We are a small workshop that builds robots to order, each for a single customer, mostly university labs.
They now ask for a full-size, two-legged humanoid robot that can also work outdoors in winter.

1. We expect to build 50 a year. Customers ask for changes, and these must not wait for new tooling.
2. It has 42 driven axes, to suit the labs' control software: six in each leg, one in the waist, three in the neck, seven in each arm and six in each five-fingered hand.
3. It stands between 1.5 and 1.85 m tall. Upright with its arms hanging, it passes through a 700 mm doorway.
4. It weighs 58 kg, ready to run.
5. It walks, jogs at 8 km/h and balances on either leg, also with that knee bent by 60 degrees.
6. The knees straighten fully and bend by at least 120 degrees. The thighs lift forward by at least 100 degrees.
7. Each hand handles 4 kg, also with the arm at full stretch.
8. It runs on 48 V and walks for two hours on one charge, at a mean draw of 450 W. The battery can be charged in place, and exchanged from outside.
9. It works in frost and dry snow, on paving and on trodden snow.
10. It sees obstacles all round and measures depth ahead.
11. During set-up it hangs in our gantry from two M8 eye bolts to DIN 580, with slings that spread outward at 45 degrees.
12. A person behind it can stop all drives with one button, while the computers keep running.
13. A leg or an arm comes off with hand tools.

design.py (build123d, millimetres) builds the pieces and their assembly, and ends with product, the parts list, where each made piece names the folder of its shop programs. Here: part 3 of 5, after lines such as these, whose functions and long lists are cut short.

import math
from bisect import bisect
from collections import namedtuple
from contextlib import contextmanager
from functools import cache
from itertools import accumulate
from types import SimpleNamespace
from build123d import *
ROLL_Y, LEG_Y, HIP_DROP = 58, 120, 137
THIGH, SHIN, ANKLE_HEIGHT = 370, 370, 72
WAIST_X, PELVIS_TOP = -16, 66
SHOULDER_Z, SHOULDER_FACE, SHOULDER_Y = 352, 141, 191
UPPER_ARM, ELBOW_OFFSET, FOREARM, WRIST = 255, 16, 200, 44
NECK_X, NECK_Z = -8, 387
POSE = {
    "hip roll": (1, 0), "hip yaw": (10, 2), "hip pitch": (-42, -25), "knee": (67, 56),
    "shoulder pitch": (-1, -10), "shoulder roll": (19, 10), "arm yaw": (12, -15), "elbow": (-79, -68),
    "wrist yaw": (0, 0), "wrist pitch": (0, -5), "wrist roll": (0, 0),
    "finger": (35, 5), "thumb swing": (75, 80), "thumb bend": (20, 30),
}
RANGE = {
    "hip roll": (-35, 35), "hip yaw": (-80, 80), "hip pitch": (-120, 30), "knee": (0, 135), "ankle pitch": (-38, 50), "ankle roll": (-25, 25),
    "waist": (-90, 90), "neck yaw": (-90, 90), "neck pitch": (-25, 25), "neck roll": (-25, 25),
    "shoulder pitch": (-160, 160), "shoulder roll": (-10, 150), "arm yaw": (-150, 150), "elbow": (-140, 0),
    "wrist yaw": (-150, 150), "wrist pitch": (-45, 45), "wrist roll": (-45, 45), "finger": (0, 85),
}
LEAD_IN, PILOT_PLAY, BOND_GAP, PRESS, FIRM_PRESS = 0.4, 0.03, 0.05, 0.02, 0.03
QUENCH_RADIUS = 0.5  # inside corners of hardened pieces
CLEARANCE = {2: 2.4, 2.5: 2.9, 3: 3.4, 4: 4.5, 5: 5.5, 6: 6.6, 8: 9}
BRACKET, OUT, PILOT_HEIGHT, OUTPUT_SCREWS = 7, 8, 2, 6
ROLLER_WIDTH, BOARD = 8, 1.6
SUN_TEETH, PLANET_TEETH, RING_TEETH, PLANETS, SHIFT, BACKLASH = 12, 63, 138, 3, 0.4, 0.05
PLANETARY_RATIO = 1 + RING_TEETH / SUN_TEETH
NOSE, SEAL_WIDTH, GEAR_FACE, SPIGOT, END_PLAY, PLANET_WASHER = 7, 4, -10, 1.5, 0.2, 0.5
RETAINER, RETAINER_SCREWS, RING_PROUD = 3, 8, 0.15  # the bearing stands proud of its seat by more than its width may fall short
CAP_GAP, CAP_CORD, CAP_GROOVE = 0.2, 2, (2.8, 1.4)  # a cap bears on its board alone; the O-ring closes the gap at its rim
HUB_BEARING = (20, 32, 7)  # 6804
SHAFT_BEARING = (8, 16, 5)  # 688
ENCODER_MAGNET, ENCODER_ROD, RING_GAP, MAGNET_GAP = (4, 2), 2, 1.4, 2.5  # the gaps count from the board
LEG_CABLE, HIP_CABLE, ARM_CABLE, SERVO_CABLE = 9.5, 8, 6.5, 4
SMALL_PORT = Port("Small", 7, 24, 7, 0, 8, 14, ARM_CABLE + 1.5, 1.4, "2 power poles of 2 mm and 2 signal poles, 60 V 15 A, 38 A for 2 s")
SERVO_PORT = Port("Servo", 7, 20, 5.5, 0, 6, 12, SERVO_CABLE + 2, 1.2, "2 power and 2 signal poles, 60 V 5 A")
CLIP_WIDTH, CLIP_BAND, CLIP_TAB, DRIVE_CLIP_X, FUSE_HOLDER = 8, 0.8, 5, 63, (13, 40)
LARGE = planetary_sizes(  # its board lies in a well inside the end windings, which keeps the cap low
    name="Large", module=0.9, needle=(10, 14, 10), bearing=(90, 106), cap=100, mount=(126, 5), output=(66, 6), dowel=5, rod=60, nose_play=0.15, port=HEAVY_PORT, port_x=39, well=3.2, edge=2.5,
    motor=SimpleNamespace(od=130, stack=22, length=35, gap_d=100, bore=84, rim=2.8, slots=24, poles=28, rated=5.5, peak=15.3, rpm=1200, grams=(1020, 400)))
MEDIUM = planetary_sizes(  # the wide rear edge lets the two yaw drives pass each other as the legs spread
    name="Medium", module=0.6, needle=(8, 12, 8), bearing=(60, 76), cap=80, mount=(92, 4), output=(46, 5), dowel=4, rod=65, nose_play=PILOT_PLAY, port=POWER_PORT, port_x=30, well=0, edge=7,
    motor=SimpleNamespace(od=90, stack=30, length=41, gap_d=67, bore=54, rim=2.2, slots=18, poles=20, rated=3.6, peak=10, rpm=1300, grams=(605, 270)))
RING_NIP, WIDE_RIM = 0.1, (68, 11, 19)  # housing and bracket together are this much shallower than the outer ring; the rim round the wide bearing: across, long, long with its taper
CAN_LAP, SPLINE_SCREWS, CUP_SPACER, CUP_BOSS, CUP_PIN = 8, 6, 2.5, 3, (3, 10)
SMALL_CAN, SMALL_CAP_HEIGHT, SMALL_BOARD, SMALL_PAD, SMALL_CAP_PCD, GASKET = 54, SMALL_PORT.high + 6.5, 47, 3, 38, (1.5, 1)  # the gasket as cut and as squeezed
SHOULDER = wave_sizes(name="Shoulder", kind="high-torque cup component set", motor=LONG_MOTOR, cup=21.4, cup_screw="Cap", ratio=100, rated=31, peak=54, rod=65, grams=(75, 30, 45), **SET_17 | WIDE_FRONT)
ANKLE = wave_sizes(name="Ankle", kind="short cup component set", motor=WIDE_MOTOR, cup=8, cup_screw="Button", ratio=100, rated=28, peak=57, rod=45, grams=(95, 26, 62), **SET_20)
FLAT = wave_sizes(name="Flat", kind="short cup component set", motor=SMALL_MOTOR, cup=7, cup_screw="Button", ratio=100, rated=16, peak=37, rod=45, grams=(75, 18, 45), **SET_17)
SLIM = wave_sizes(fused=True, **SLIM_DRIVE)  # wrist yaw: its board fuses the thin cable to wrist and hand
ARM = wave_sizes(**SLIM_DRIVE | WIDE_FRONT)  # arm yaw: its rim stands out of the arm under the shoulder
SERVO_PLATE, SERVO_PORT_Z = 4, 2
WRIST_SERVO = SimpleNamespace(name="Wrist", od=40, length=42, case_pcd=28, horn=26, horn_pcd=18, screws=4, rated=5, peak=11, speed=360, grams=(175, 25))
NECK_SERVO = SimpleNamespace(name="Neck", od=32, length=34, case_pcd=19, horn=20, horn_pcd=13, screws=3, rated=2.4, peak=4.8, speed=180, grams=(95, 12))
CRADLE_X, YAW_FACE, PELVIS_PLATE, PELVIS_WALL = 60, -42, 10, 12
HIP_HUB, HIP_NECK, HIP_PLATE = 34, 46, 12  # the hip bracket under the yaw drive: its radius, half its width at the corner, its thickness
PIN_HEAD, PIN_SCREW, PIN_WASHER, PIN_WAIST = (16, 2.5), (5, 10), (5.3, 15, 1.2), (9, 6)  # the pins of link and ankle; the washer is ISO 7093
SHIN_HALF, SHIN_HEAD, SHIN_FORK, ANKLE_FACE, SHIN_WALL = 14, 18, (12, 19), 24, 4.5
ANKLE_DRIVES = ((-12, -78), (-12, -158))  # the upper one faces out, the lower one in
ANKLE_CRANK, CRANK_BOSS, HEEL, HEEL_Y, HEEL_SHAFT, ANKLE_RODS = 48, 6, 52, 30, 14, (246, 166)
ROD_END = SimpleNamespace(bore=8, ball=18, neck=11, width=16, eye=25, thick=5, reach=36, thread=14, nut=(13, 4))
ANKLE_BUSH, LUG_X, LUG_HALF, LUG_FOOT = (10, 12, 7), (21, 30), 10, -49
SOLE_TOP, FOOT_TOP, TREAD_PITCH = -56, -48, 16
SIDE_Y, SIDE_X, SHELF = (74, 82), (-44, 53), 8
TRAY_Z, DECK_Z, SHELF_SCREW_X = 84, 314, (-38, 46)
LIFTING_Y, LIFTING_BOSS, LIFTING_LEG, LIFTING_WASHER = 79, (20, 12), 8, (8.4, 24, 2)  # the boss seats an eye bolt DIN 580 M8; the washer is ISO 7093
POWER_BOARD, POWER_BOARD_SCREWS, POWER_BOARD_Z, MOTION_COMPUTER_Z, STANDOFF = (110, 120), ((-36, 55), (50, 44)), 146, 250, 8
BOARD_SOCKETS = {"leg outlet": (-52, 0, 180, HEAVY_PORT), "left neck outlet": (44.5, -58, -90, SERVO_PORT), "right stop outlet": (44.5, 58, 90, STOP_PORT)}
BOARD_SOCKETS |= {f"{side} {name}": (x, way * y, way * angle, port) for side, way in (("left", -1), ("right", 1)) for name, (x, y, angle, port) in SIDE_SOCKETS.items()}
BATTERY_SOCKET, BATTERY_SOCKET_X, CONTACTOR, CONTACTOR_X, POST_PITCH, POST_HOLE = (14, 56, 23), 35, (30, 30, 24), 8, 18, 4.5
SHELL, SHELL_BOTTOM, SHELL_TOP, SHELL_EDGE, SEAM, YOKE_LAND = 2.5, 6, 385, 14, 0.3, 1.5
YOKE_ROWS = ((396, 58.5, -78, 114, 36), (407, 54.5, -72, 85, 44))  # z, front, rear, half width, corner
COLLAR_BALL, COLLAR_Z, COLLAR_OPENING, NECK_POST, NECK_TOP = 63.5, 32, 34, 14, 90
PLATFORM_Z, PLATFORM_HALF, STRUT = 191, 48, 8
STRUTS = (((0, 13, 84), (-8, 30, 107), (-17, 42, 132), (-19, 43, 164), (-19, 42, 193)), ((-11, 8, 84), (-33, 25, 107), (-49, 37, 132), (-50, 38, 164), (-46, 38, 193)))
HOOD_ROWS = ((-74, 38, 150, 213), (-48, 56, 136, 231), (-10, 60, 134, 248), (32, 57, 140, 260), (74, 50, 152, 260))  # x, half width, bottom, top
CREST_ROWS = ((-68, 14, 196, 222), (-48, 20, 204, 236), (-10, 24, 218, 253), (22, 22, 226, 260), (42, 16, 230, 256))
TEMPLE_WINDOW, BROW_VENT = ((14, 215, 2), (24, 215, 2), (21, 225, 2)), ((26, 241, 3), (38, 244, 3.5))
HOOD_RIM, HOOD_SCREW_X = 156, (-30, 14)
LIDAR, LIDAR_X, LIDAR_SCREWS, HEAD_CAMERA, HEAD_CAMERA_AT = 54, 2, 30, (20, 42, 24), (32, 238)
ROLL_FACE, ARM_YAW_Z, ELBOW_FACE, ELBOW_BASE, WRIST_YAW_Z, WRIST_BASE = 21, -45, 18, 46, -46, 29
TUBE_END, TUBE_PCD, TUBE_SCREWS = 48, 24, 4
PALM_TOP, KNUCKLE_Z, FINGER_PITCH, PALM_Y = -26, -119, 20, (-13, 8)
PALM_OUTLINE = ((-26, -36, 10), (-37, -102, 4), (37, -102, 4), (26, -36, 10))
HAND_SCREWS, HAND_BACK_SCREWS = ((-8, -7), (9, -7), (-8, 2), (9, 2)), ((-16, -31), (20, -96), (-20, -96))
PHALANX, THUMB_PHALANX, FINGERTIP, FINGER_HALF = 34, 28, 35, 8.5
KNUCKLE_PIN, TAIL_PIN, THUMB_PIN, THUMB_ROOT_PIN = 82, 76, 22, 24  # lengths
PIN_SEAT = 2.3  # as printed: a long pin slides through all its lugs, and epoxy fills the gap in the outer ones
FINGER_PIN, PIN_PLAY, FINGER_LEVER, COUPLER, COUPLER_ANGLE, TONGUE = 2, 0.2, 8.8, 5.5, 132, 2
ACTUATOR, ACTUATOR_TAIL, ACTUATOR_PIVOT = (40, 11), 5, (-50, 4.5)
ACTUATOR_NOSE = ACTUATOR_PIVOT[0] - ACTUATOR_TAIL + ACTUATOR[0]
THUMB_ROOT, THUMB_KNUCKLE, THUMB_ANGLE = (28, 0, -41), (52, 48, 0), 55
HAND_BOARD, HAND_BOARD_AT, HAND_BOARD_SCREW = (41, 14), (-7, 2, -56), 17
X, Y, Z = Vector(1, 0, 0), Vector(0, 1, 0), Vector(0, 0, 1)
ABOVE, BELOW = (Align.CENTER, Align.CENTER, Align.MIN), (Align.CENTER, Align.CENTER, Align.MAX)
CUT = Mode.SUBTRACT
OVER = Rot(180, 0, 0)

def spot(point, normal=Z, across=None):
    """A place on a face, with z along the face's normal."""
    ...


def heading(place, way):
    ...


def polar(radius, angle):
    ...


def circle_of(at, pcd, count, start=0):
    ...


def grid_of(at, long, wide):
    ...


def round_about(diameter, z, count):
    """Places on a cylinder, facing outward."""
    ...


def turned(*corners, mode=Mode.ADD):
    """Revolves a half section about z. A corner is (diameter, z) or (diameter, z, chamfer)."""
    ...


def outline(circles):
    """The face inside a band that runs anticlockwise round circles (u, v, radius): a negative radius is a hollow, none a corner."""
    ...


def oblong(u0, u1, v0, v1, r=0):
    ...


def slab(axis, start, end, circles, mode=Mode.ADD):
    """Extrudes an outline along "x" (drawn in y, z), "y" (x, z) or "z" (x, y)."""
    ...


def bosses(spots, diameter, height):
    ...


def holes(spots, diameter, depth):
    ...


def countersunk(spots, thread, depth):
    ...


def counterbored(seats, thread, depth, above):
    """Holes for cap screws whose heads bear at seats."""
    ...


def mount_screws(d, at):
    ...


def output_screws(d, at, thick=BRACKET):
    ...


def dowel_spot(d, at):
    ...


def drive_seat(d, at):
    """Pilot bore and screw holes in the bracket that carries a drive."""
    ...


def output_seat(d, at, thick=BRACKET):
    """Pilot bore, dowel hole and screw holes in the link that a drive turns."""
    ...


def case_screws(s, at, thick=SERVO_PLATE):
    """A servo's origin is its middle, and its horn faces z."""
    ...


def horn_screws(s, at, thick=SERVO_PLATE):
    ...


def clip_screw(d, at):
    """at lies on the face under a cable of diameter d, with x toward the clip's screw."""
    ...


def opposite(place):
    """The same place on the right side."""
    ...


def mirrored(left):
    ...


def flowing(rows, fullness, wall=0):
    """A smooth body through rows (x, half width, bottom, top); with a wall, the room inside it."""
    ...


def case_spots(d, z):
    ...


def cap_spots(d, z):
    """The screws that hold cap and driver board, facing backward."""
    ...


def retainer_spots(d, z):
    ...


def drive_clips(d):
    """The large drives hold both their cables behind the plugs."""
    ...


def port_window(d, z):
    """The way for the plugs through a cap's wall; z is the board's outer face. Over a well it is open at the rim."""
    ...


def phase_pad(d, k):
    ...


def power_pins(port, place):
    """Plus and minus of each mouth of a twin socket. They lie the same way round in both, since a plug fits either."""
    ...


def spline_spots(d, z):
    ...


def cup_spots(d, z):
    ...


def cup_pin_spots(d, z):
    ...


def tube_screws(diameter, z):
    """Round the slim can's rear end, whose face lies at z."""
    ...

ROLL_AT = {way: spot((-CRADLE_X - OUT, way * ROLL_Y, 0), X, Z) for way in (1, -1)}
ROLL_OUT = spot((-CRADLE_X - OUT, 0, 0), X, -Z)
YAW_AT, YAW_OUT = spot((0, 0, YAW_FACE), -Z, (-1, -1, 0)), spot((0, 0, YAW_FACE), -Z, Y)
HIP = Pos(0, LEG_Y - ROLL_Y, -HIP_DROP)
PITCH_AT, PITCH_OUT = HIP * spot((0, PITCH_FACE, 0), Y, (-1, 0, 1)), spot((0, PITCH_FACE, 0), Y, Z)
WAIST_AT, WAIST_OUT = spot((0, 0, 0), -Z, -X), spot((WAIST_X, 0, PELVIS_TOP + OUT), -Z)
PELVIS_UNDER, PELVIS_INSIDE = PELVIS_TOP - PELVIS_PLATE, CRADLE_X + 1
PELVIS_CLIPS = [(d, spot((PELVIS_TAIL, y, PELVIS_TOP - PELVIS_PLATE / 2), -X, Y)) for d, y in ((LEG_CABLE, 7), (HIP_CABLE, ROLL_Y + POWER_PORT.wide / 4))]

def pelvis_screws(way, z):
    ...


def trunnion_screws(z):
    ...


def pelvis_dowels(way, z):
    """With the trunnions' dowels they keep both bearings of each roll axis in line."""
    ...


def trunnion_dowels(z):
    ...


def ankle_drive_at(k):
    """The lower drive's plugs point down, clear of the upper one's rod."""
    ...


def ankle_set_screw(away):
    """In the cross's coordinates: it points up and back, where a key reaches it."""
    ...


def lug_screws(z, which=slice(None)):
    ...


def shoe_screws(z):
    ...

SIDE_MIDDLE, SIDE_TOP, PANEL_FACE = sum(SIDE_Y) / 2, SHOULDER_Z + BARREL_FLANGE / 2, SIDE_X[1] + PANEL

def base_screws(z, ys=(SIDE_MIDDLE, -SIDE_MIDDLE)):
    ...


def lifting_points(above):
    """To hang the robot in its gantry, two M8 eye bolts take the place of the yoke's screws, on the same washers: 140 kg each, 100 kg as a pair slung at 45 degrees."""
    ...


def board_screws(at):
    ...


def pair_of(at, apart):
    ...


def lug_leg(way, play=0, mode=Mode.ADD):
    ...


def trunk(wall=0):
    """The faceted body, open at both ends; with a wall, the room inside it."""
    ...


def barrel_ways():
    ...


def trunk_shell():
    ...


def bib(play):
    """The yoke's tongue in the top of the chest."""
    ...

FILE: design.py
def shoulders(wall, lower=0):
    """From the rim of the trunk, over the shoulders, to the foot of the collar."""
    rim = trunk(wall).intersect(Face.make_rect(400, 400, Plane.XY.offset(SHELL_TOP))).faces()[0]
    collar = Wire.make_circle(math.sqrt((COLLAR_BALL - wall) ** 2 - COLLAR_Z**2), Plane((NECK_X, 0, NECK_Z + COLLAR_Z)))
    between = [Pos(0, 0, z - lower) * outline([(NECK_X, r + 2 * wall - half, r - wall), (front - 56, 0, 56 - wall), (NECK_X, half - r - 2 * wall, r - wall), (rear + 56, 0, 56 - wall)]).outer_wire() for z, front, rear, half, r in YOKE_ROWS]
    sections = []
    for wire in (Pos(0, 0, YOKE_LAND - lower) * rim.outer_wire(), *between, collar):
        points = sorted(wire.positions([k / 720 for k in range(720)]), key=lambda p: math.atan2(p.Y, p.X - NECK_X))[::15]
        sections.append(Wire([Edge.make_spline(points, periodic=True, parameters=list(range(len(points) + 1)))]))
    return Solid.make_loft(sections) + Solid.extrude(Face(sections[0]), -Z * YOKE_LAND)


def make_yoke():
    with BuildPart() as tongue:
        add(trunk_shell())
        slab("x", 0, 150, bib(0), Mode.INTERSECT)
    with BuildPart() as collar:  # a ball, over which the neck tilts
        with Locations((NECK_X, 0, NECK_Z)):
            Sphere(COLLAR_BALL - 0.1)
            Sphere(COLLAR_BALL - SHELL - 0.1, mode=CUT)
            Cylinder(polar(COLLAR_BALL, COLLAR_OPENING)[1] - 1, 200, mode=CUT)
        split(collar.part, Plane.XY.offset(NECK_Z + COLLAR_Z))
    with BuildPart() as yoke:
        add(shoulders(0.3))
        add(shoulders(SHELL + 0.5, 1.2), mode=CUT)
        add([tongue.part, collar.part])
        bosses(lifting_points(0), LIFTING_WASHER[1] + 2, LIFTING_BOSS[1])
        holes(lifting_points(LIFTING_BOSS[1] + 10), LIFTING_WASHER[1] + 0.5, 10)
        holes(lifting_points(LIFTING_BOSS[1]), LIFTING_BOSS[0] + 2 * SEAM, LIFTING_BOSS[1])
        for way in (1, -1):
            lug_leg(way, 1.5, CUT)
        barrel_ways()
    return yoke.part


# ======== Neck and head

NECK_YAW_AT = spot((0, 0, DECK_Z + SHELF + NECK_SERVO.length / 2 - NECK_Z), Z, -X)
NECK_PITCH_AT, NECK_ROLL_AT = spot((0, NECK_SERVO.length + SERVO_PLATE, 0), -Y, -X), spot((0, 0, 0), X, -Y)
LIDAR_AT, HEAD_CAMERA_PLACE = Pos(LIDAR_X, 0, PLATFORM_Z), spot((HEAD_CAMERA_AT[0], 0, HEAD_CAMERA_AT[1]), X)
POST_TOP = NECK_TOP - 12


def make_neck_yaw_bracket():
    low, side = NECK_YAW_AT.position.Z + NECK_SERVO.length / 2, NECK_PITCH_AT.position.Y + NECK_SERVO.length / 2
    with BuildPart() as bracket:
        slab("z", low, low + SERVO_PLATE, [(0, 0, 13.5), (13.5, side + SERVO_PLATE), (-13.5, side + SERVO_PLATE)])
        slab("y", side, side + SERVO_PLATE, [(-13.5, low), (13.5, low), (0, 0, 13.5)])
        countersunk(horn_screws(NECK_SERVO, NECK_YAW_AT) + case_screws(NECK_SERVO, NECK_PITCH_AT), 3, SERVO_PLATE)
    return bracket.part


def make_neck_pitch_bracket():
    inside, outside = NECK_SERVO.length / 2, NECK_SERVO.length / 2 + SERVO_PLATE
    with BuildPart() as bracket:
        slab("y", inside, outside, [(-outside, -14), (0, 0, 14), (-outside, 14)])
        slab("x", -outside, -inside, [(0, 0, 14), (outside, -14), (outside, 14)])
        countersunk(horn_screws(NECK_SERVO, NECK_PITCH_AT) + case_screws(NECK_SERVO, NECK_ROLL_AT), 3, SERVO_PLATE)
    return bracket.part


def make_neck_post():
    inside, half = NECK_SERVO.length / 2, NECK_POST / 2
    with BuildPart() as post:
        slab("y", -half, half, [(inside, 0), (inside + SERVO_PLATE, 0), (inside + SERVO_PLATE, 28), (half + 6, 34, -6), (half, POST_TOP), (-half, POST_TOP), (-half, 20), (inside - 4.2, 15.8, -4.2)])
        slab("x", inside, inside + SERVO_PLATE, [(0, 0, 12), (half, 20), (-half, 20)])
        countersunk(horn_screws(NECK_SERVO, NECK_ROLL_AT), 3, SERVO_PLATE)
        holes([Pos(0, 0, POST_TOP)], 5, 14)
    return post.part


def hood_screws(y):
    return [spot((x, way * y, PLATFORM_Z + 4), Y * way) for way in (1, -1) for x in HOOD_SCREW_X]


def make_head_frame():
    """The flared neck, four struts, and the platform that carries the sensors."""
    height, radius = polar(COLLAR_BALL + 1, COLLAR_OPENING)
    camera_x, camera_z = HEAD_CAMERA_AT
    with BuildPart() as frame:
        with BuildSketch(Plane.XZ):
            with BuildLine():
                ThreePointArc((radius, height), (27, 72), (23, NECK_TOP))
                Polyline((23, NECK_TOP), (0, NECK_TOP), (0, POST_TOP - 8), (24.5, POST_TOP - 8), (radius - 3.5, height + 2.4), (radius, height))
            make_face()
        revolve(axis=Axis.Z)
        for way in (1, -1):
            for points in STRUTS:
                path = Edge.make_spline([Vector(x, way * y, z) for x, y, z in points])
                sweep(Face(Wire.make_circle(STRUT / 2, Plane(path @ 0, z_dir=path % 0))), path)
        slab("z", PLATFORM_Z, PLATFORM_Z + 8, [(-45, -36, 8), (-32, 8 - PLATFORM_HALF, 8), (18, 8 - PLATFORM_HALF, 8), (30, -24, 6), (30, 24, 6), (18, PLATFORM_HALF - 8, 8), (-32, PLATFORM_HALF - 8, 8), (-45, 36, 8)])
        slab("z", PLATFORM_Z, PLATFORM_Z + 8, oblong(-44, -27, -28, 28, 6), CUT)
        slab("y", -27, 27, [(camera_x - 5, PLATFORM_Z), (camera_x + 10, PLATFORM_Z + 3, 3), (camera_x + 15, camera_z - 18, 3), (camera_x, camera_z - 15), (camera_x, camera_z + 10), (camera_x - 5, camera_z + 10)])
        slab("z", POST_TOP - 9, POST_TOP, oblong(*(way * (NECK_POST / 2 + 0.15) for way in (-1, 1, -1, 1))), CUT)
        counterbored([Pos(0, 0, POST_TOP + 6)], 5, 6, 8)
        holes([Pos(0, 0, PLATFORM_Z + 8)], 12, 8)  # the driver reaches the neck's screw
        slab("z", POST_TOP - 12, NECK_TOP + 1, oblong(-20.5, -11.5, -7, 7, 4), CUT)  # sensor cables, with their plugs
        holes(grid_of(LIDAR_AT * Pos(0, 0, 8), LIDAR_SCREWS, LIDAR_SCREWS) + pair_of(HEAD_CAMERA_PLACE, HEAD_CAMERA[1] / 2), CLEARANCE[3], 8)
        holes(hood_screws(PLATFORM_HALF), 4, 7)
    return frame.part

def make_sensor_hood():
    with BuildPart() as room:
        add(flowing(HOOD_ROWS, 2.7, 2.2))
        holes([s * OVER for s in hood_screws(PLATFORM_HALF)], 10, 30)
    with BuildPart() as hood:
        add(flowing(HOOD_ROWS, 2.7))
        add(flowing(CREST_ROWS, 4))  # the raised crown
        for way in (1, -1):  # swept-back fins over the ears
            add(Pos(0, way * 53, 203) * Rot(0, 0, -way * 6) * flowing(((-50, 8, -6, 6), (-32, 10, -9, 9), (-14, 8, -7, 7), (4, 3, -3, 3)), 2))
        add(room.part, mode=CUT)
        slab("y", -90, 90, [(-90, HOOD_RIM), (38, HOOD_RIM + 20, 14), (25, 212, 44), (32, 254, 22), (-90, 280)], Mode.INTERSECT)
        slab("z", HOOD_RIM - 1, HOOD_RIM + 24, [(-48, -33, 11), (-20, -38, 11), (90, -42), (90, 42), (-20, 38, 11), (-48, 33, 11)], CUT)
        slab("y", -90, 90, [(18, 176, 4), (42, 184, 5)], CUT)  # cheek windows
        slab("y", -90, 90, TEMPLE_WINDOW, CUT)
        slab("y", -90, 90, BROW_VENT, CUT)
        counterbored(hood_screws(PLATFORM_HALF + 4), 3, 4, 30)
    return hood.part


def make_lidar():
    """It hangs by its base, with the scanning dome downward."""
    with BuildPart() as lidar:
        slab("z", -28, 0, oblong(-LIDAR / 2, LIDAR / 2, -LIDAR / 2, LIDAR / 2, 5))
        turned((0, -28), (LIDAR - 4, -28), (LIDAR - 4, -38, 3), (0, -38))
        holes(grid_of(Pos(), LIDAR_SCREWS, LIDAR_SCREWS), 3, 6)
    return lidar.part


def make_lidar_dome():
    with BuildPart() as dome:
        with Locations((0, 0, -38)):
            Sphere(20)
        split(dome.part, Plane.XY.offset(-38), Keep.BOTTOM)
    return dome.part


# ======== Arm

SHOULDER_OUT = spot((0, SHOULDER_FACE - SHOULDER_Y, 0), Y, X)
ARM_ROLL_AT, ARM_ROLL_OUT = spot((ROLL_FACE, 0, 0), X, (0, -math.sqrt(3) / 2, -0.5)), spot((ROLL_FACE, 0, 0), X, -Z)
ARM_YAW_AT, WRIST_YAW_AT = spot((0, 0, ARM_YAW_Z - OUT), Z, -X), spot((0, 0, WRIST_YAW_Z - OUT), Z, -X)
ELBOW, ELBOW_OUT = Pos(ELBOW_OFFSET, 0, -UPPER_ARM), spot((0, ELBOW_FACE, 0), Y, -X)
WRIST_PITCH_AT, WRIST_ROLL_AT = spot((0, 0, 0), Y, -X), spot((0, 0, 0), X, -Y)


def end_screws(z):
    return circle_of(spot((0, 0, z), -Z), TUBE_PCD, TUBE_SCREWS, 45)


def make_left_shoulder_yoke():
    near, r = SHOULDER_FACE + OUT - SHOULDER_Y, WIDE_RIM[0] / 2 + 1
    with BuildPart() as yoke:
        slab("y", near, near + BRACKET, [(0, 0, 28), (ROLL_FACE + BRACKET, -28), (ROLL_FACE + BRACKET, 28)])
        slab("x", ROLL_FACE, ROLL_FACE + BRACKET, [(near, -28), (near + BRACKET, -28), (0, 0, r), (near + BRACKET, 28), (near, 28)])
        output_seat(SHOULDER, SHOULDER_OUT)
        drive_seat(SHOULDER, ARM_ROLL_AT)
    return yoke.part


def make_shoulder_link():
    near, top = ROLL_FACE + OUT, ARM_YAW_Z + BRACKET
    with BuildPart() as bracket:
        slab("x", near, near + BRACKET, [(-24, ARM_YAW_Z), (24, ARM_YAW_Z), (0, 0, 24)])
        slab("z", ARM_YAW_Z, top, [(0, 0, 24), (near, -24), (near, 24)])
        output_seat(SHOULDER, ARM_ROLL_OUT)
        output_seat(ARM, ARM_YAW_AT)
    return bracket.part


def bearing_cover(d, across):
    with BuildPart() as cover:
        turned((0, 0), (across, 0, LEAD_IN), (across, BRACKET), (0, BRACKET))
        drive_seat(d, Pos())
    return cover.part


def make_slim_bearing_cover():
    return bearing_cover(SLIM, SLIM.od)


def make_arm_bearing_cover():
    return bearing_cover(ARM, WIDE_RIM[0] + 2)


def arm_tube(length):
    """z = 0 is the rear face of the slim drive's can, whose board it covers."""
    lap, room = CAN_LAP - 1, SMALL_BOARD + 2
    with BuildPart() as tube:
        turned((10, -length), (TUBE_END, -length, LEAD_IN), (TUBE_END, -40), (SLIM.od, -14), (SLIM.od, lap, LEAD_IN), (SLIM.spline + BOND_GAP, lap, LEAD_IN), (SLIM.spline + BOND_GAP, -0.5),
               (room, -0.5), (room, -14), (TUBE_END - 4, -40), (TUBE_END - 4, 8 - length), (10, 8 - length))
        holes(tube_screws(SLIM.od, 0), CLEARANCE[3], 3)
        holes(end_screws(-length), 4, 8)
        port_window(SLIM, -SMALL_PAD - BOARD)
    return tube.part


def make_upper_arm_tube():
    return arm_tube(UPPER_ARM - ELBOW_BASE + ARM_YAW_AT.position.Z + ARM.can_end)


def make_forearm_tube():
    return arm_tube(FOREARM - WRIST_BASE + WRIST_YAW_AT.position.Z + SLIM.can_end)


def make_left_elbow_bracket():
    top, r = ELBOW_BASE - UPPER_ARM, TUBE_END / 2
    with BuildPart() as bracket:
        slab("z", top - BRACKET, top, [(0, 0, r), (r, ELBOW_FACE), (-r, ELBOW_FACE)])
        slab("y", ELBOW_FACE, ELBOW_FACE + BRACKET, [(-r, top), (-r, top - BRACKET), (ELBOW_OFFSET, -UPPER_ARM, FLAT.od / 2), (r, top)])
        drive_seat(FLAT, ELBOW * ELBOW_OUT)
        countersunk(end_screws(top - BRACKET), 4, BRACKET)
    return bracket.part


def make_left_forearm_link():
    near, top = ELBOW_FACE + OUT, WRIST_YAW_Z + BRACKET
    with BuildPart() as bracket:
        slab("z", WRIST_YAW_Z, top, [(-ELBOW_OFFSET, 0, 22), (22 - ELBOW_OFFSET, near), (-22 - ELBOW_OFFSET, near)])
        slab("y", near, near + BRACKET, [(-22 - ELBOW_OFFSET, top), (-22 - ELBOW_OFFSET, WRIST_YAW_Z), (22 - ELBOW_OFFSET, WRIST_YAW_Z), (0, 0, 22)])
        output_seat(FLAT, ELBOW_OUT)
        output_seat(SLIM, Pos(-ELBOW_OFFSET, 0) * WRIST_YAW_AT)
    return bracket.part


def make_wrist_bracket():
    """Its origin is on the wrist's pitch axis."""
    side, low = -WRIST_SERVO.length / 2, WRIST_BASE - BRACKET
    with BuildPart() as bracket:
        slab("z", low, WRIST_BASE, [(-22, side), (22, side), (0, 0, 22)])
        slab("y", side - SERVO_PLATE, side, [(-22, WRIST_BASE), (-22, low), (0, 0, 19), (22, low), (22, WRIST_BASE)])
        countersunk(case_screws(WRIST_SERVO, WRIST_PITCH_AT), 3, SERVO_PLATE)
        countersunk(end_screws(low), 4, BRACKET)
    return bracket.part


def make_left_wrist_link():
    inside, outside = WRIST_SERVO.length / 2, WRIST_SERVO.length / 2 + SERVO_PLATE
    with BuildPart() as bracket:
        slab("y", inside, outside, [(-outside, -22), (-outside, -WRIST), (-inside, -WRIST), (6.5 - inside, 2 - WRIST, -6.5), (0, 0, 16)])
        slab("x", -outside, -inside, [(outside, -22), (10, -22), (0, -WRIST, 19), (outside, -WRIST)])
        countersunk(horn_screws(WRIST_SERVO, WRIST_PITCH_AT) + case_screws(WRIST_SERVO, Pos(0, 0, -WRIST) * WRIST_ROLL_AT), 3, SERVO_PLATE)
    return bracket.part


# ======== Hand

FINGERS_AT = [spot(((1.5 - k) * FINGER_PITCH, 0, KNUCKLE_Z), Y, -Z) for k in range(4)]
THUMB_AT, THUMB_KNUCKLE_AT = spot(THUMB_ROOT, Y, X), spot(THUMB_KNUCKLE, (*polar(1, THUMB_ANGLE - 90), 0), (*polar(1, THUMB_ANGLE), 0))
ANCHOR, HORN = polar(COUPLER, -COUPLER_ANGLE), polar(COUPLER, COUPLER_ANGLE)  # the coupler's pins in the knuckle and in the fingertip
HAND_BOARD_PLACE = spot(HAND_BOARD_AT, Y)


def hand_screws(z):
    return [Pos(x, y, z) for x, y in HAND_SCREWS]


def hand_back_screws(y):
    return [spot((x, y, z), -Y) for x, z in HAND_BACK_SCREWS]


def pin_holes(diameter, *points):
    holes([spot((x, FINGER_PITCH / 2, z), Y) for x, z in points], diameter, FINGER_PITCH)


def make_left_hand_flange():
    inside, top = WRIST_SERVO.length / 2, PALM_TOP + SERVO_PLATE
    with BuildPart() as bracket:
        slab("z", PALM_TOP, top, [(-9, -10, 4), (inside, -14), (inside, 14), (-9, 10, 4)])
        slab("x", inside, inside + SERVO_PLATE, [(-14, PALM_TOP), (14, PALM_TOP), (0, 0, 14)])
        countersunk(horn_screws(WRIST_SERVO, WRIST_ROLL_AT) + hand_screws(top), 3, SERVO_PLATE)
    return bracket.part


def tail_pin(at, y):
    return at * spot((ACTUATOR_PIVOT[0], y, ACTUATOR_PIVOT[1]), Y)


def finger_seat(at, cheeks=(1, -1)):
    """The knuckle's lug, the cheeks that carry its pin on both sides, and the bed in which the actuator swings on its tail pin."""
    (long, wide), inside = ACTUATOR, FINGER_HALF + 0.25
    with BuildPart() as lug:
        slab("y", -TONGUE, TONGUE, [(-18, -8), (*ANCHOR, 3), (0, 0, 3.4), (-18, 3.4)])
        for way in cheeks:
            slab("y", way * inside, way * (FINGER_PITCH - inside), [(-19, -2.8), (0, 0.6, 3.4), (-19, 4)])
            slab("y", 0, way * inside, oblong(-19, -13, -2.8, 4))
    add(at * lug.part)
    with Locations(at * Pos(ACTUATOR_NOSE - long / 2, 0, ACTUATOR_PIVOT[1] - wide / 2 - 0.7)):
        Box(long + 1.4, wide + 0.4, 20, align=ABOVE, mode=CUT)
    with Locations(at * Pos(ACTUATOR_NOSE, 0, 3.2)):
        Box(12, 5.2, 20, align=ABOVE, mode=CUT)
    holes([tail_pin(at, 16)], PIN_SEAT, 32)
    holes([at * spot((0, THUMB_ROOT_PIN - 7, 0), Y)], PIN_SEAT, 30)
    holes([at * spot((ANCHOR[0], TONGUE, ANCHOR[1]), Y)], PIN_SEAT, 2 * TONGUE)


def make_left_palm():
    x, _, z = THUMB_ROOT
    with BuildPart() as palm:
        slab("y", *PALM_Y, PALM_OUTLINE)
        fillet(palm.edges().group_by(Axis.Y)[0], 3)
        slab("y", -20, 20, oblong(x + ACTUATOR_NOSE + 2, 60, z - FINGER_HALF - 1, 0), CUT)
        for at in FINGERS_AT:
            finger_seat(at)
        finger_seat(THUMB_AT, cheeks=())  # its pin runs on into the palm
        with Locations(Pos(0, 0, -0.7) * HAND_BOARD_PLACE):
            Box(HAND_BOARD[0] + 1, HAND_BOARD[1] + 2, 10, align=ABOVE, mode=CUT)
        holes([HAND_BOARD_PLACE * Pos(way * HAND_BOARD_SCREW, 0) for way in (1, -1)], 1.7, 7)
        slab("y", 3, PALM_Y[1], oblong(-45, -25, -53.5, -48.7), CUT)  # the hand's cable
        holes([HAND_BOARD_PLACE * Pos(HAND_BOARD[0] / 2 + 4, 0, 10)], 8, 30)  # the thumb's lead
        holes(hand_screws(PALM_TOP), 4, 6)
        counterbored(hand_back_screws(PALM_Y[1] - 5), 2, 5, 20)
    return palm.part


def make_left_hand_back():
    low, top = PALM_Y[1], PALM_Y[1] + 7
    plan = [(-24, -38, 12), (-34, -102, 7), (34, -102, 7), (24, -38, 12)]
    with BuildPart() as cover:
        slab("y", low, top, plan)
        fillet(cover.edges().group_by(Axis.Y)[-1], 4)
        slab("y", low, top - 1.8, [(x, z, r - 2.4) for x, z, r in plan], CUT)
        slab("y", low, top - 1.8, oblong(16, 60, THUMB_ROOT[2] - FINGER_HALF - 1, THUMB_ROOT[2] + FINGER_HALF + 1), CUT)
        slab("y", low, low + 2.5, oblong(-36, 36, -120, -100), CUT)  # the push rods pass
        bosses([s * OVER for s in hand_back_screws(low)], 6, 5.4)
        holes(hand_back_screws(low), 1.7, 5.2)
    return cover.part


def finger_root(slot):
    """The lever that the actuator's rod is pinned to, and the fork round the lug."""
    eye = polar(FINGER_LEVER, COUPLER_ANGLE)
    slab("y", -6.5, 6.5, [(0, 0, 5), (*eye, 3.4)])
    slab("y", -10, 10, [(*eye, (FINGER_PIN + PIN_PLAY) / 2)], CUT)
    slab("y", -TONGUE - 0.25, slot, oblong(-15, 10, -15, 15), CUT)


def phalanx(length):
    slot = TONGUE + 2.25
    with BuildPart() as bone:
        slab("y", -FINGER_HALF, FINGER_HALF, [(0, 0, 8), (length, 0, 7.4)])
        fillet(bone.edges().group_by(Axis.Y)[0] + bone.edges().group_by(Axis.Y)[-1], 3.5)
        finger_root(slot)
        slab("y", -TONGUE - 0.25, slot, oblong(length - 9, length + 9, -15, 15), CUT)
        slab("y", TONGUE - 0.2, slot, oblong(0, length, -15, 5.5), CUT)  # the coupler passes
        slab("y", 0, 10, oblong(-12, 6.5, -12, -2.7, 1), CUT)  # its anchor pin goes in
        holes([spot((x, 10, 0), Y) for x in (0, length)], FINGER_PIN + PIN_PLAY, 20)
    return bone.part


def make_finger_phalanx():
    return phalanx(PHALANX)


def make_thumb_phalanx():
    return phalanx(THUMB_PHALANX)


def make_fingertip():
    with BuildPart() as tip:
        add(flowing(((8.2, 8.2, -7.4, 7.4), (22, 8, -7, 7), (FINGERTIP, 6.5, -6, 6)), 2.8))
        slab("y", -TONGUE, TONGUE, [(0, 0, 6.8), (10, -6.5), (10, 6.5), (*HORN, 2.8)])
        pin_holes(PIN_SEAT, (0, 0), HORN)
    return tip.part


def make_finger_pad():
    with BuildPart() as pad:
        Cylinder(5.5, 7, align=ABOVE)
        fillet(pad.edges().sort_by(Axis.Z)[-1], 4.5)
    return pad.part


def coupler_length(length):
    return math.dist(ANCHOR, (length + HORN[0], HORN[1]))


def coupler(length):
    span = coupler_length(length)
    with BuildPart() as strip:
        slab("z", 0, 1.5, [(0, 0, 2.3), (4, -3.2, -2), (span - 4, -3.2, -2), (span, 0, 2.3), (span - 4, 3.2, -2), (4, 3.2, -2)])
        holes([Pos(x, 0, 1.5) for x in (0, span)], FINGER_PIN + PIN_PLAY, 1.5)
    return strip.part


def make_finger_coupler():
    return coupler(PHALANX)


def make_thumb_coupler():
    return coupler(THUMB_PHALANX)


def make_left_thumb_base():
    with BuildPart() as bed:
        slab("x", ACTUATOR_NOSE - ACTUATOR[0] - 2.5, ACTUATOR_NOSE + 2, oblong(-FINGER_HALF, FINGER_HALF, -4.5, 12.5, 2.5))
    with BuildPart() as base:
        slab("y", -FINGER_HALF, FINGER_HALF, [(0, 0, 7.5), (20, 0, 7)])
        add(THUMB_KNUCKLE_AT * bed.part)
        finger_root(TONGUE + 0.25)
        finger_seat(THUMB_KNUCKLE_AT)
        holes([spot((0, 10, 0), Y)], FINGER_PIN + PIN_PLAY, 20)
    return base.part


def make_finger_actuator():
    """Its origin is the eye in its tail."""
    long, wide = ACTUATOR
    with BuildPart() as case:
        slab("x", -ACTUATOR_TAIL, long - ACTUATOR_TAIL, oblong(-wide / 2, wide / 2, -wide / 2, wide / 2, 1))
        holes([spot((long - ACTUATOR_TAIL, 0, 0), X)], 4.06, 18)
        holes([spot((0, wide / 2, 0), Y)], FINGER_PIN + 0.06, wide)
    return case.part


def make_finger_push_rod():
    """Its origin is the eye."""
    with BuildPart() as rod:
        slab("x", -26, -1.2, [(0, 0, 2)])
        slab("y", -1.8, 1.8, [(0, 0, 2.4)])
        pin_holes(FINGER_PIN, (0, 0))
    return rod.part


def make_hand_board():
    with BuildPart() as board:
        Box(*HAND_BOARD, BOARD, align=ABOVE)
        holes([Pos(way * HAND_BOARD_SCREW, 0, BOARD) for way in (1, -1)], 2.4, BOARD)
    return board.part


def make_power_board():
    with BuildPart() as board:
        Box(*POWER_BOARD, BOARD, align=ABOVE)
        holes(board_screws(Pos(0, 0, BOARD)), 3.2, BOARD)
        for x, y, angle, port in BOARD_SOCKETS.values():
            holes(power_pins(port, Pos(x, y, BOARD) * Rot(0, 0, angle)), port.pin_hole, BOARD)
        holes(pair_of(Pos(BATTERY_SOCKET_X, POST_PITCH / 2, BOARD), POST_PITCH) + circle_of(Pos(CONTACTOR_X, 0, BOARD), POST_PITCH, 2), POST_HOLE, BOARD)
    return board.part


def make_right_shoulder_yoke():
    return mirrored(make_left_shoulder_yoke())


def make_right_elbow_bracket():
    return mirrored(make_left_elbow_bracket())


def make_right_forearm_link():
    return mirrored(make_left_forearm_link())


def make_right_wrist_link():
    return mirrored(make_left_wrist_link())


def make_right_hand_flange():
    return mirrored(make_left_hand_flange())


def make_right_palm():
    return mirrored(make_left_palm())


def make_right_hand_back():
    return mirrored(make_left_hand_back())


def make_right_thumb_base():
    return mirrored(make_left_thumb_base())


# ======== Putting it together: links, copies, joins and the order of assembly

FRAMES, PLACES, BODIES, JOINTS, CLIPS = {}, {}, {}, {}, {}
JOINS, LOOPS, COUPLES, DRIVES, CABLES, PORTS, STANDARD, PINS = [], [], [], [], [], {}, {}, {}
STEPS = [[]]
SIDES, FINGERS = ("left", "right"), ("index", "middle", "ring", "little")
PACK = "lithium battery pack 48 V 20 Ah, 120 A, 250 A for 2 s, with protection board, thermistor, 125 A fuse, precharge, main switch and charging socket"
SCREW_STANDARD = {"Cap": "ISO4762 M", "Sunk": "ISO10642 M", "Button": "ISO7380 M", "Set": "ISO4026 M", "Tapping": "TAPPING "}


def on(body, place=Pos(), limb=None):
    """Where a place on a link lies in the product; on or for a right limb it is mirrored."""
    return FRAMES[body] * (opposite(place) if (limb or body).startswith("right") else place)


def joint(name, parent, at, axis, kind="hinge", **more):
    JOINTS[name] = {"name": name, "type": kind, "on": parent, "moves": name, "at": at, "axis": axis, **more}


def link(name, parent, place, axis, angle=0, limits=None):
    """A link on a hinge; it has the name of its joint."""
    FRAMES[name] = on(parent, place * Location((0, 0, 0), axis, angle), name)
    sense = -1 if name.startswith("right") and axis != Y else 1
    joint(name, parent, FRAMES[name].position, heading(FRAMES[name], axis) * sense, **({"range": [v - angle for v in limits]} if limits else {}))
    return name


def limb_link(side, name, parent, place, axis, angle=None):
    return link(f"{side} {name}", parent, place, axis, POSE[name][SIDES.index(side)] if angle is None else angle, RANGE[name])


def put(piece, body, place, way=Z, travel=40, join=None):
    """One copy, which comes from way in its own coordinates; with no way it comes with the copy before it."""
    PLACES.setdefault(piece, []).append(place)
    copy = f"{piece}-{len(PLACES[piece])}"
    BODIES.setdefault(body, []).append(copy)
    if way is None:
        STEPS[-1][-1]["put"].append(copy)
    else:
        STEPS[-1].append({"put": [copy], "from": heading(place, way), "travel": travel} if STEPS[-1] else {"put": [copy]})
    if join:
        JOINS.append([copy, *join])
    return copy


def fit(piece, body, way=Z, travel=40, place=Pos(), join=None):
    """A copy on its link; place and way are given as on the left side."""
    return put(piece, body, on(body, place), Vector(way.X, -way.Y, way.Z) if way and body.startswith("right") else way, travel, join)


@contextmanager
def group(name, *path):
    """What is put inside is built aside, and comes in backward along path."""
    STEPS.append([])
    yield
    steps = STEPS.pop()
    STEPS[-1] += [{"group": name, "steps": steps}, {"put": ["@" + name], **({"path": path} if path else {})}]


def move(body, way):
    return on(body, Pos(way)).position - FRAMES[body].position


def screws(kind, d, length, body, seats, way_in=12):
    # Every screw in metal is set in medium thread-locker, which also seals through holes; it is no join in the list
    piece, before = f"{kind} screw {d:g}x{length:g}", None
    STANDARD[piece] = f"{SCREW_STANDARD[kind]}{d:g}x{length:g}"
    for seat in seats:
        parallel = before and heading(before, Z).dot(heading(seat, Z)) > 0.9999
        put(piece, body, seat, None if parallel else Z, length + way_in)
        before = seat


def fasten(kind, d, length, body, seats, way_in=12):
    screws(kind, d, length, body, [on(body, s) for s in seats], way_in)


def dowel(d, length, body, place, into, way=Z, fit_class=None):
    """A pin in a reamed hole, set in retaining compound. Those with a fit class, and those longer than ISO 2338 has them, are hardened and ground; wrapped bushes run on f7."""
    if fit_class or length > 10 * d:
        piece = f"Pin {d:g}x{length:g}"
        PINS[piece] = d, length, fit_class or "m6"
    else:
        piece = f"Dowel {d:g}x{length:g}"
        STANDARD[piece] = f"ISO2338 {d:g}x{length:g}"
    return put(piece, body, place, way, length + 12, (into, "glue"))


def pin_through(piece, body, at, head, end):
    """A headed pin along y, from the inner side, with its washer and screw."""
    fit(piece, body, -Z, end - head + 12, at * spot((0, head, 0), Y))
    fit("Pin washer", body, Z, 15, at * spot((0, end, 0), Y))
    fasten("Button", *PIN_SCREW, body, [at * spot((0, end + PIN_WASHER[2], 0), Y)])


def clip(name, body, d, place):
    put(f"Cable clip {d}", body, place, Z, 12)
    screws("Button", 3, 6, body, [clip_screw(d, place) * Pos(0, 0, CLIP_BAND)], 6)
    CLIPS[name] = [(body, (place * Pos(0, 0, d / 2 + CLIP_BAND)).position, heading(place, Y))]


def clip_both_sides(name, body, clips):
    for side in SIDES:
        for d, at in clips:
            clip((side, name, d), body, d, on(body, at, side))


def bearing(name, place, way, fixed, seat, turning, shaft=None, travel=40):
    """Both rings are push fits, set in retaining compound."""
    put(f"{name} outer ring", fixed, place, way, travel, seat and (seat, "glue"))
    return put(f"{name} inner ring", turning, place, None, join=shaft and (shaft, "glue"))


def drive_axis(name, turning):
    """The axis about which the output turns forward against its housing."""
    return JOINTS[name]["axis"] * (1 if turning == name else -1)


def electronics(d, name, fixed, turning, rear, out, flange, shaft):
    """Both encoders, the driver board and its socket, at a drive's rear end."""
    size = "Small" if d.port == SMALL_PORT else d.name
    magnets = rear * Pos(0, 0, d.board_z + MAGNET_GAP)
    put(f"{size} encoder ring", f"{name} rotor", rear * Pos(0, 0, d.board_z + RING_GAP), -Z, 10, (shaft, "glue"))
    rod = dowel(ENCODER_ROD, d.rod, turning, magnets * Pos(0, 0, ENCODER_MAGNET[1]), flange, -Z)
    with group(f"{name} magnet", heading(rear, -Z) * 15):
        cup = put("Magnet cup", turning, magnets * Pos(0, 0, ENCODER_MAGNET[1]), join=(rod, "glue"))
        put("Encoder magnet", turning, magnets, -Z, 10, (cup, "glue"))
    face = rear * Pos(0, 0, d.board_z) * OVER
    board = put("Fused driver board" if d.fused else f"{size} driver board", fixed, face, Z, 10)
    port = face * Pos(d.port_x, 0, BOARD)
    socket = put(f"{d.port.name} socket", fixed, port, Z, 10, (board, "solder"))
    PORTS[name] = fixed, port, d.port, socket
    m, gauge = d.motor, d.lead
    for k in (-1, 0, 1):  # the three phases
        coil, pad = rear * Pos(-m.gap_d / 2 - 1.3, 1.1 * k * gauge, d.motor_z - m.stack / 2 - 2.1 - gauge / 2), rear * Pos(*phase_pad(d, k), d.board_z)
        CABLES.append({"d": gauge, "finish": "black rubber", "through": [[fixed, coil.position, heading(rear, X)], [fixed, pad.position, heading(rear, -Z)]]})


def planetary_drive(d, name, fixed, at, turning, out, *path):
    """A whole drive for the joint name. at is its place on the link that carries it, out that of its output on the link that it turns."""
    at, out, rotor, size = on(fixed, at), on(turning, out), f"{name} rotor", d.name
    turn = math.degrees(math.atan2(heading(out, X).dot(heading(at, Y)), heading(out, X).dot(heading(at, X))))
    spun, axis, seat = at * Rot(0, 0, turn * PLANETARY_RATIO), drive_axis(name, turning), Pos(0, 0, GEAR_FACE + RETAINER)
    joint(rotor, fixed, (at * Pos(0, 0, d.motor_z)).position, axis)
    with group(f"{name} drive", *path):
        front = put(f"{size} bearing housing", fixed, at)
        inner = bearing(f"{size} roller bearing", at * seat, -Z, fixed, front, turning)
        flange = put(f"{size} carrier", turning, out, -Z, 30, (inner, "glue"))
        put(f"{size} collar", turning, out, Z, 15, (flange, "press"))
        put(f"{size} lip seal", fixed, at * Pos(0, 0, NOSE - SEAL_WIDTH), Z, 15, (front, "press"))  # its rubber rim is oversize as sold and drawn as fitted
        dowel(d.dowel, 10, turning, dowel_spot(d, out) * Pos(0, 0, -5), flange)
        put(f"{size} retainer", fixed, at * Pos(0, 0, GEAR_FACE), -Z, 10)
        screws("Sunk", 2.5, 8, fixed, [at * s for s in retainer_spots(d, GEAR_FACE)])
        ring = put(f"{size} ring gear", fixed, at, -Z, 10)
        for k in range(PLANETS):
            body, orbit = f"{name} planet {k + 1}", turn + 360 * k / PLANETS
            centre = at * Rot(0, 0, orbit) * Pos(d.orbit, 0, GEAR_FACE)
            place = centre * Pos(0, 0, -PLANET_WASHER - END_PLAY - d.needle[2]) * Rot(0, 0, -orbit * RING_TEETH / PLANET_TEETH)
            joint(body, turning, place.position, axis)
            put(f"Planet washer {d.needle[0]}", turning, centre * Pos(0, 0, -PLANET_WASHER), -Z, 15)
            wheel = put(f"{size} planet", body, place, -Z, 15)
            put(f"Needle bearing {d.needle[0]}", body, place, -Z, 15, (wheel, "press"))
            JOINS.append([put(f"{size} planet pin", turning, centre, -Z, 30, (flange, "press")), flange, "glue"])
            COUPLES.append({"follows": body, "drive": name, "ratio": -RING_TEETH / PLANET_TEETH, "between": [wheel, ring], "planet": True})
        with group(f"{name} motor", heading(at, -Z) * 20):
            housing = put(f"{size} motor housing", fixed, at)
            stator = put(f"{size} stator", fixed, at * Pos(0, 0, d.motor_z), Z, 50, (housing, "glue"))
            races = [bearing("Hub bearing", at * Pos(0, 0, d.lip), Z, fixed, housing, rotor)]
            put("Hub spacer", fixed, at * Pos(0, 0, d.lip + HUB_BEARING[2]), Z)
            races += [bearing("Hub bearing", at * Pos(0, 0, d.bearing_z - HUB_BEARING[2]), Z, fixed, housing, rotor)]
            with group(f"{name} rotor", heading(at, Z) * 55):
                hub = put(f"{size} rotor hub", rotor, spun)
                magnets = put(f"{size} rotor", rotor, spun * Pos(0, 0, d.motor_z), -Z, 50, (hub, "glue"))
                pinion = put(f"{size} sun", rotor, spun, Z, 15, (hub, "glue"))
            JOINS.extend([hub, race, "press"] for race in races)
        screws("Cap", 3, 20, fixed, [at * s for s in case_spots(d, -5)])
        electronics(d, name, fixed, turning, at, out, flange, hub)
        put(f"{size} cap seal", fixed, at * Pos(0, 0, d.back + (CAP_GROOVE[1] - CAP_GAP) / 2), -Z, 15)
        put(f"{size} cap", fixed, at * Pos(0, 0, d.back), -Z, 15)
        screws("Sunk", 3, 20, fixed, [at * s for s in cap_spots(d, d.back - d.cap_height)])
        put("Heavy port seal" if d is LARGE else "Port seal", fixed, PORTS[name][1], X, 9)
        for way, place in drive_clips(d).items():
            mouth = way * (-1 if name.startswith("right") else 1)
            _, boot, along = plug(name, mouth)
            clip((name, mouth), fixed, LEG_CABLE, at * place)
            CLIPS[name, mouth] = [(fixed, boot + CLIP_WIDTH * along, along)]  # so near the boot, the cable runs straight on
    COUPLES.append({"follows": rotor, "drive": name, "ratio": PLANETARY_RATIO, "between": [pinion, wheel], "planet": True})
    gain = 0.97 * PLANETARY_RATIO
    return {"by": [stator, magnets], "rated": int(gain * d.motor.rated), "peak": int(gain * d.motor.peak), "speed": int(6 * d.motor.rpm / PLANETARY_RATIO), "brake": False}


def wave_drive(d, name, fixed, at, turning, out, *path):
    at, out, rotor = on(fixed, at), on(turning, out), f"{name} rotor"
    rear = at * Pos(0, 0, d.seat)
    joint(rotor, fixed, (rear * Pos(0, 0, d.motor_z)).position, drive_axis(name, turning))
    with group(f"{name} drive", *path):
        housing = put("Arm gear housing" if d is ARM else f"{d.name} gear housing", fixed, at)
        inner = bearing("Ankle roller bearing" if d is ANKLE else "Arm roller bearing" if d.wide else "Small roller bearing", at * Pos(0, 0, d.ledge), Z, fixed, housing, turning)
        flange = put(f"{'Wide output' if d.wide else 'Output'} flange {d.size}", turning, out, Z, 15, (inner, "glue"))
        dowel(d.dowel, 10, turning, dowel_spot(d, out) * Pos(0, 0, -5), flange, fit_class="m6")
        nose = bearing("Nose bearing", at * Pos(0, 0, d.nose_z), -Z, turning, flange, rotor)
        put(f"{'Wide cup' if d.wide else 'Cup'} spacer {d.size}", turning, out * Pos(0, 0, d.cup_z), -Z)
        cup = put(f"{d.name} flexspline", turning, out * Pos(0, 0, d.seat), -Z)
        put(f"{d.name} circular spline", fixed, rear, None)
        for s in cup_pin_spots(d, d.cup_z - CUP_BOSS):
            dowel(*CUP_PIN, turning, out * s * OVER, flange, -Z, "m6")
        screws(d.cup_screw, 4, 12, turning, [out * s for s in cup_spots(d, d.cup_z - CUP_BOSS)])
        screws("Cap", 3, 12, fixed, [rear * s for s in spline_spots(d, -d.width)])
        with group(f"{name} motor", heading(at, -Z) * 25):
            can = put(f"{d.name} motor can", fixed, rear)
            stator = put(f"{d.motor.name} stator", fixed, rear * Pos(0, 0, d.motor_z), Z, 40, (can, "glue"))
            tail = bearing("Shaft bearing", rear * Pos(0, 0, d.bearing_z - SHAFT_BEARING[2]), Z, fixed, can, rotor)
            with group(f"{name} rotor", heading(at, Z) * 50):
                shaft = put(f"{d.name} rotor shaft", rotor, rear)
                magnets = put(f"{d.motor.name} rotor", rotor, rear * Pos(0, 0, d.motor_z), -Z, 30, (shaft, "glue"))
                generator = put(f"{d.name} wave generator", rotor, rear, Z, 15, (shaft, "press"))
                JOINS.append([generator, shaft, "glue"])  # retaining compound
            JOINS.extend([shaft, race, "glue"] for race in (tail, nose))
        JOINS.append([can, housing, "glue"])  # medium-strength retaining compound takes the play out of the lap, and seals it
        screws("Button", 3, 6, fixed, [rear * s for s in round_about(d.od, CAN_LAP / 2, d.can_screws)])
        electronics(d, name, fixed, turning, rear, out, flange, shaft)
        if d.capped:
            put("Cap gasket", fixed, rear * Pos(0, 0, d.back - sum(GASKET) / 2), -Z, 15)
            put("Small cap", fixed, rear * Pos(0, 0, d.back), -Z, 15)
            screws("Cap", 2.5, 10, fixed, [rear * s for s in cap_spots(d, d.board_z - BOARD - 3.2)])
            put("Small port seal", fixed, PORTS[name][1], X, 7)
        else:
            screws("Cap", 2.5, 6, fixed, [rear * s for s in cap_spots(d, d.board_z - BOARD)])
    COUPLES.append({"follows": rotor, "drive": name, "ratio": -d.ratio, "between": [generator, cup], "unit": True})
    return {"by": [stator, magnets], "rated": d.rated, "peak": d.peak, "speed": int(6 * d.motor.rpm / d.ratio), "brake": False}


def bolt_housing(d, body, at):
    fasten("Sunk", d.mount[1], {3: 12, 4: 14, 5: 14}[d.mount[1]], body, mount_screws(d, at))


def bolt_output(d, body, at):
    fasten("Sunk", d.output[1], 16 if d.output[1] > 4 else 12, body, output_screws(d, at))


def servo_parts(s, name, fixed, at, out):
    case, horn = fit(f"{s.name} servo case", fixed, Z, 50, at), fit(f"{s.name} servo horn", name, None, place=out)
    PORTS[name] = fixed, on(fixed, at) * Pos(s.od / 2, 0, SERVO_PORT_Z - s.length / 2), SERVO_PORT, case
    DRIVES.append({"joint": name, "by": [case, horn], "rated": s.rated, "peak": s.peak, "speed": s.speed, "brake": False})


def servo(s, name, fixed, at, out, plate=SERVO_PLATE):
    """A bought actuator, screwed by its rear face to the link before the joint."""
    servo_parts(s, name, fixed, at, out)
    fasten("Sunk", 3, plate + 4, fixed, case_screws(s, at, plate))


def solve(miss, low, high):
    """The angle between low and high at which a linkage closes."""
    for _ in range(40):
        middle = (low + high) / 2
        low, high = (middle, high) if miss(low) * miss(middle) > 0 else (low, middle)
    return low


def leg_links(side):
    roll = limb_link(side, "hip roll", "pelvis", Pos(0, ROLL_Y), X)
    yaw = limb_link(side, "hip yaw", roll, Pos(), Z)
    thigh = limb_link(side, "hip pitch", yaw, HIP, Y)
    shin = limb_link(side, "knee", thigh, Pos(0, 0, -THIGH), Y)
    up = heading(FRAMES[shin].inverse(), Z)  # the ankle keeps the sole level
    cross = limb_link(side, "ankle pitch", shin, Pos(0, 0, -SHIN), Y, math.degrees(math.atan2(up.X, up.Z)))
    return roll, yaw, thigh, shin, cross, limb_link(side, "ankle roll", cross, Pos(), X, math.degrees(math.asin(up.Y)) * (1 if side == "right" else -1))

def build_waist():
    body = link("waist", "pelvis", Pos(WAIST_OUT.position), Z, 0, RANGE["waist"])
    rear = fit("Pelvis rear", "pelvis")
    fit("Pelvis grommet", "pelvis", X, 15, join=(rear, "glue"))
    for s in pelvis_dowels(-1, PELVIS_TOP - 16):
        dowel(4, 16, "pelvis", on("pelvis", s), rear)
    fit("Pelvis top", "pelvis")
    fasten("Sunk", 5, 20, "pelvis", pelvis_screws(-1, PELVIS_TOP))
    with group("torso frame", move(body, Z * 60)):
        fit("Torso base", body)
        DRIVES.append({"joint": body, **planetary_drive(MEDIUM, body, body, WAIST_AT, "pelvis", WAIST_OUT, move(body, Z * 30)), "speed": 360})
        bolt_housing(MEDIUM, body, WAIST_AT)
        for way in (1, -1):
            fit("Torso side", body, Y * way, place=Pos(0, way * SIDE_MIDDLE))
        fasten("Sunk", 4, 14, body, base_screws(-BRACKET))
    fasten("Sunk", 5, 20, "pelvis", output_screws(MEDIUM, WAIST_OUT, PELVIS_PLATE))


def build_pelvis(legs):
    for way, (roll, yaw, *_) in zip((1, -1), legs):
        at = ROLL_AT[way]
        DRIVES.append({"joint": roll, **planetary_drive(MEDIUM, roll, "pelvis", at, roll, ROLL_OUT, move("pelvis", -X * 30))})
        bolt_housing(MEDIUM, "pelvis", at)
        fit("Hip cradle", roll, X, 150)
        bolt_output(MEDIUM, roll, ROLL_OUT)
    for roll, yaw, *_ in legs:
        with group(f"{yaw} drive with plugs", move(roll, Z * 15), move(roll, X * 140)):
            DRIVES.append({"joint": yaw, **planetary_drive(MEDIUM, yaw, roll, YAW_AT, yaw, YAW_OUT)})
            plug(yaw, 1)
            blank(yaw, -1)
        bolt_housing(MEDIUM, roll, YAW_AT)
        trunnion = fit("Hip trunnion", roll, X)
        for s in trunnion_dowels(YAW_FACE - BRACKET + 12):
            dowel(3, 12, roll, on(roll, s), trunnion)
        fasten("Sunk", 4, 14, roll, trunnion_screws(YAW_FACE - BRACKET))
    with group("pelvis front", move("pelvis", X * 30)):
        front = fit("Pelvis front", "pelvis")
        for k, (roll, *_) in enumerate(legs):
            bearing("Trunnion bearing", on(roll, spot((PELVIS_INSIDE, 0, 0), X)), -Z, "pelvis", front, roll, f"Hip trunnion-{k + 1}")
    for s in pelvis_dowels(1, PELVIS_TOP - 16):
        dowel(4, 16, "pelvis", on("pelvis", s), front)
    fasten("Sunk", 5, 20, "pelvis", pelvis_screws(1, PELVIS_TOP))
    for roll, *_ in legs:
        plug_in(roll)
    clip_both_sides("pelvis", "pelvis", PELVIS_CLIPS)


def build_foot(side, shin, cross, foot, bone):
    for way in (1, -1):
        fit("Ankle bush", shin, Z, 15, spot((0, way * SHIN_FORK[0], -SHIN), Y * way), (bone, "press"))
    with group(f"{side} foot", move(cross, -Z * 50)):
        fit("Ankle cross", cross, place=spot((0, 0, 0), X))
        for way, piece in ((1, "Toe lug"), (-1, "Heel lug")):
            with group(f"{side} {piece.lower()}", move(foot, X * way * 30)):
                lug = fit(piece, foot)
                fit("Ankle bush", foot, -Z, 15, spot((way * LUG_X[0], 0, 0), X * way), (lug, "press"))
        fit("Heel shaft", foot, Z, 50, spot((-HEEL, 0, 0), Y), (lug, "press"))
        plate = fit("Foot plate", foot, -Z)
        fasten("Sunk", 5, 16, foot, lug_screws(SOLE_TOP))
        fit("Shoe", foot, Z, 80)
        fasten("Tapping", 2.9, 9.5, foot, shoe_screws(FOOT_TOP - 3))
        fit("Sole", foot, -Z, join=(plate, "glue"))
    pin_through("Ankle pin", cross, Pos(), -SHIN_FORK[1] - QUENCH_RADIUS, SHIN_FORK[1] + QUENCH_RADIUS)
    fasten("Set", *PIN_SCREW, cross, [spot((0, 0, 0), X) * ankle_set_screw(PIN_WAIST[0] / 2 + PIN_SCREW[1])])


def build_ankle_drive(side, k, shin, cross, foot):
    way, (x, z), at = (1, -1)[k], ANKLE_DRIVES[k], ankle_drive_at(k)
    crank, rod = (f"{side} {('upper', 'lower')[k]} ankle {part}" for part in ("crank", "rod"))
    out, eye = spot((0, way * ANKLE_FACE, 0), Y * way, -X), Pos(ANKLE_CRANK, 0, OUT + BRACKET + CRANK_BOSS + ROD_END.width / 2)
    heel = spot((-HEEL, way * HEEL_Y, 0), Y * way)
    length = ((Pos(x, 0, z + SHIN) * out * eye).position - heel.position).length
    angle = solve(lambda a: (on(shin, Pos(x, 0, z) * Rot(0, a, 0) * out * eye).position - on(foot, heel).position).length - length, -70, 70)
    link(crank, shin, Pos(x, 0, z), Y, angle)
    with group(f"{crank} drive with plugs", move(shin, -Y * way * 80)):
        drive = wave_drive(ANKLE, crank, shin, at, crank, out)
        plug(crank, 1)
        (plug, blank)[k](crank, -1)
    bolt_housing(ANKLE, shin, at)
    fit("Ankle crank", crank, Z, 20, out)
    bolt_output(ANKLE, crank, out)
    balls = (crank, on(crank, out * eye)), (foot, on(foot, heel))
    along = (balls[0][1].position - balls[1][1].position).normalized()
    top = Plane(balls[0][1].position, heading(FRAMES[shin], Y).cross(along), along).location
    joint(rod, crank, top.position, JOINTS[crank]["axis"], "ball")
    with group(rod, move(shin, Y * way * 40)):
        put(("Long ankle rod", "Short ankle rod")[k], rod, top * Pos(0, 0, -(length + ANKLE_RODS[k]) / 2))
        for end, (body, ball) in zip((top, top * Pos(0, 0, -length) * OVER), balls):
            put("Jam nut", rod, end * Pos(0, 0, -ROD_END.reach - ROD_END.nut[1]))
            put("Rod end", rod, end)
            put("Rod end ball", body, ball, None)
    for body, ball in balls:
        screws("Button", ROD_END.bore, 25, body, [ball * Pos(0, 0, ROD_END.width / 2)])
    LOOPS.append({"between": [rod, foot], "type": "ball", "at": balls[1][1].position, "axis": along})
    gain = (HEEL, HEEL_Y)[k] / ANKLE_CRANK  # both drives work on each axis, but each is listed for one, with the gearing at mid-range
    DRIVES.append({**drive, "joint": (cross, foot)[k], "with": (foot, cross)[k], "rated": int(2 * gain * ANKLE.rated), "peak": int(2 * gain * ANKLE.peak), "speed": int(drive["speed"] / gain)})


def build_hip(yaw, thigh):
    fit("Hip bracket", yaw, -Z, place=Rot(0, 0, 180 * yaw.startswith("right")))
    fasten("Sunk", 5, 20, yaw, output_screws(MEDIUM, YAW_OUT, HIP_PLATE))
    DRIVES.append({"joint": thigh, **planetary_drive(LARGE, thigh, yaw, PITCH_AT, thigh, PITCH_OUT, move(yaw, -Y * 13.5), move(yaw, -Z * 160))})
    bolt_housing(LARGE, yaw, PITCH_AT)
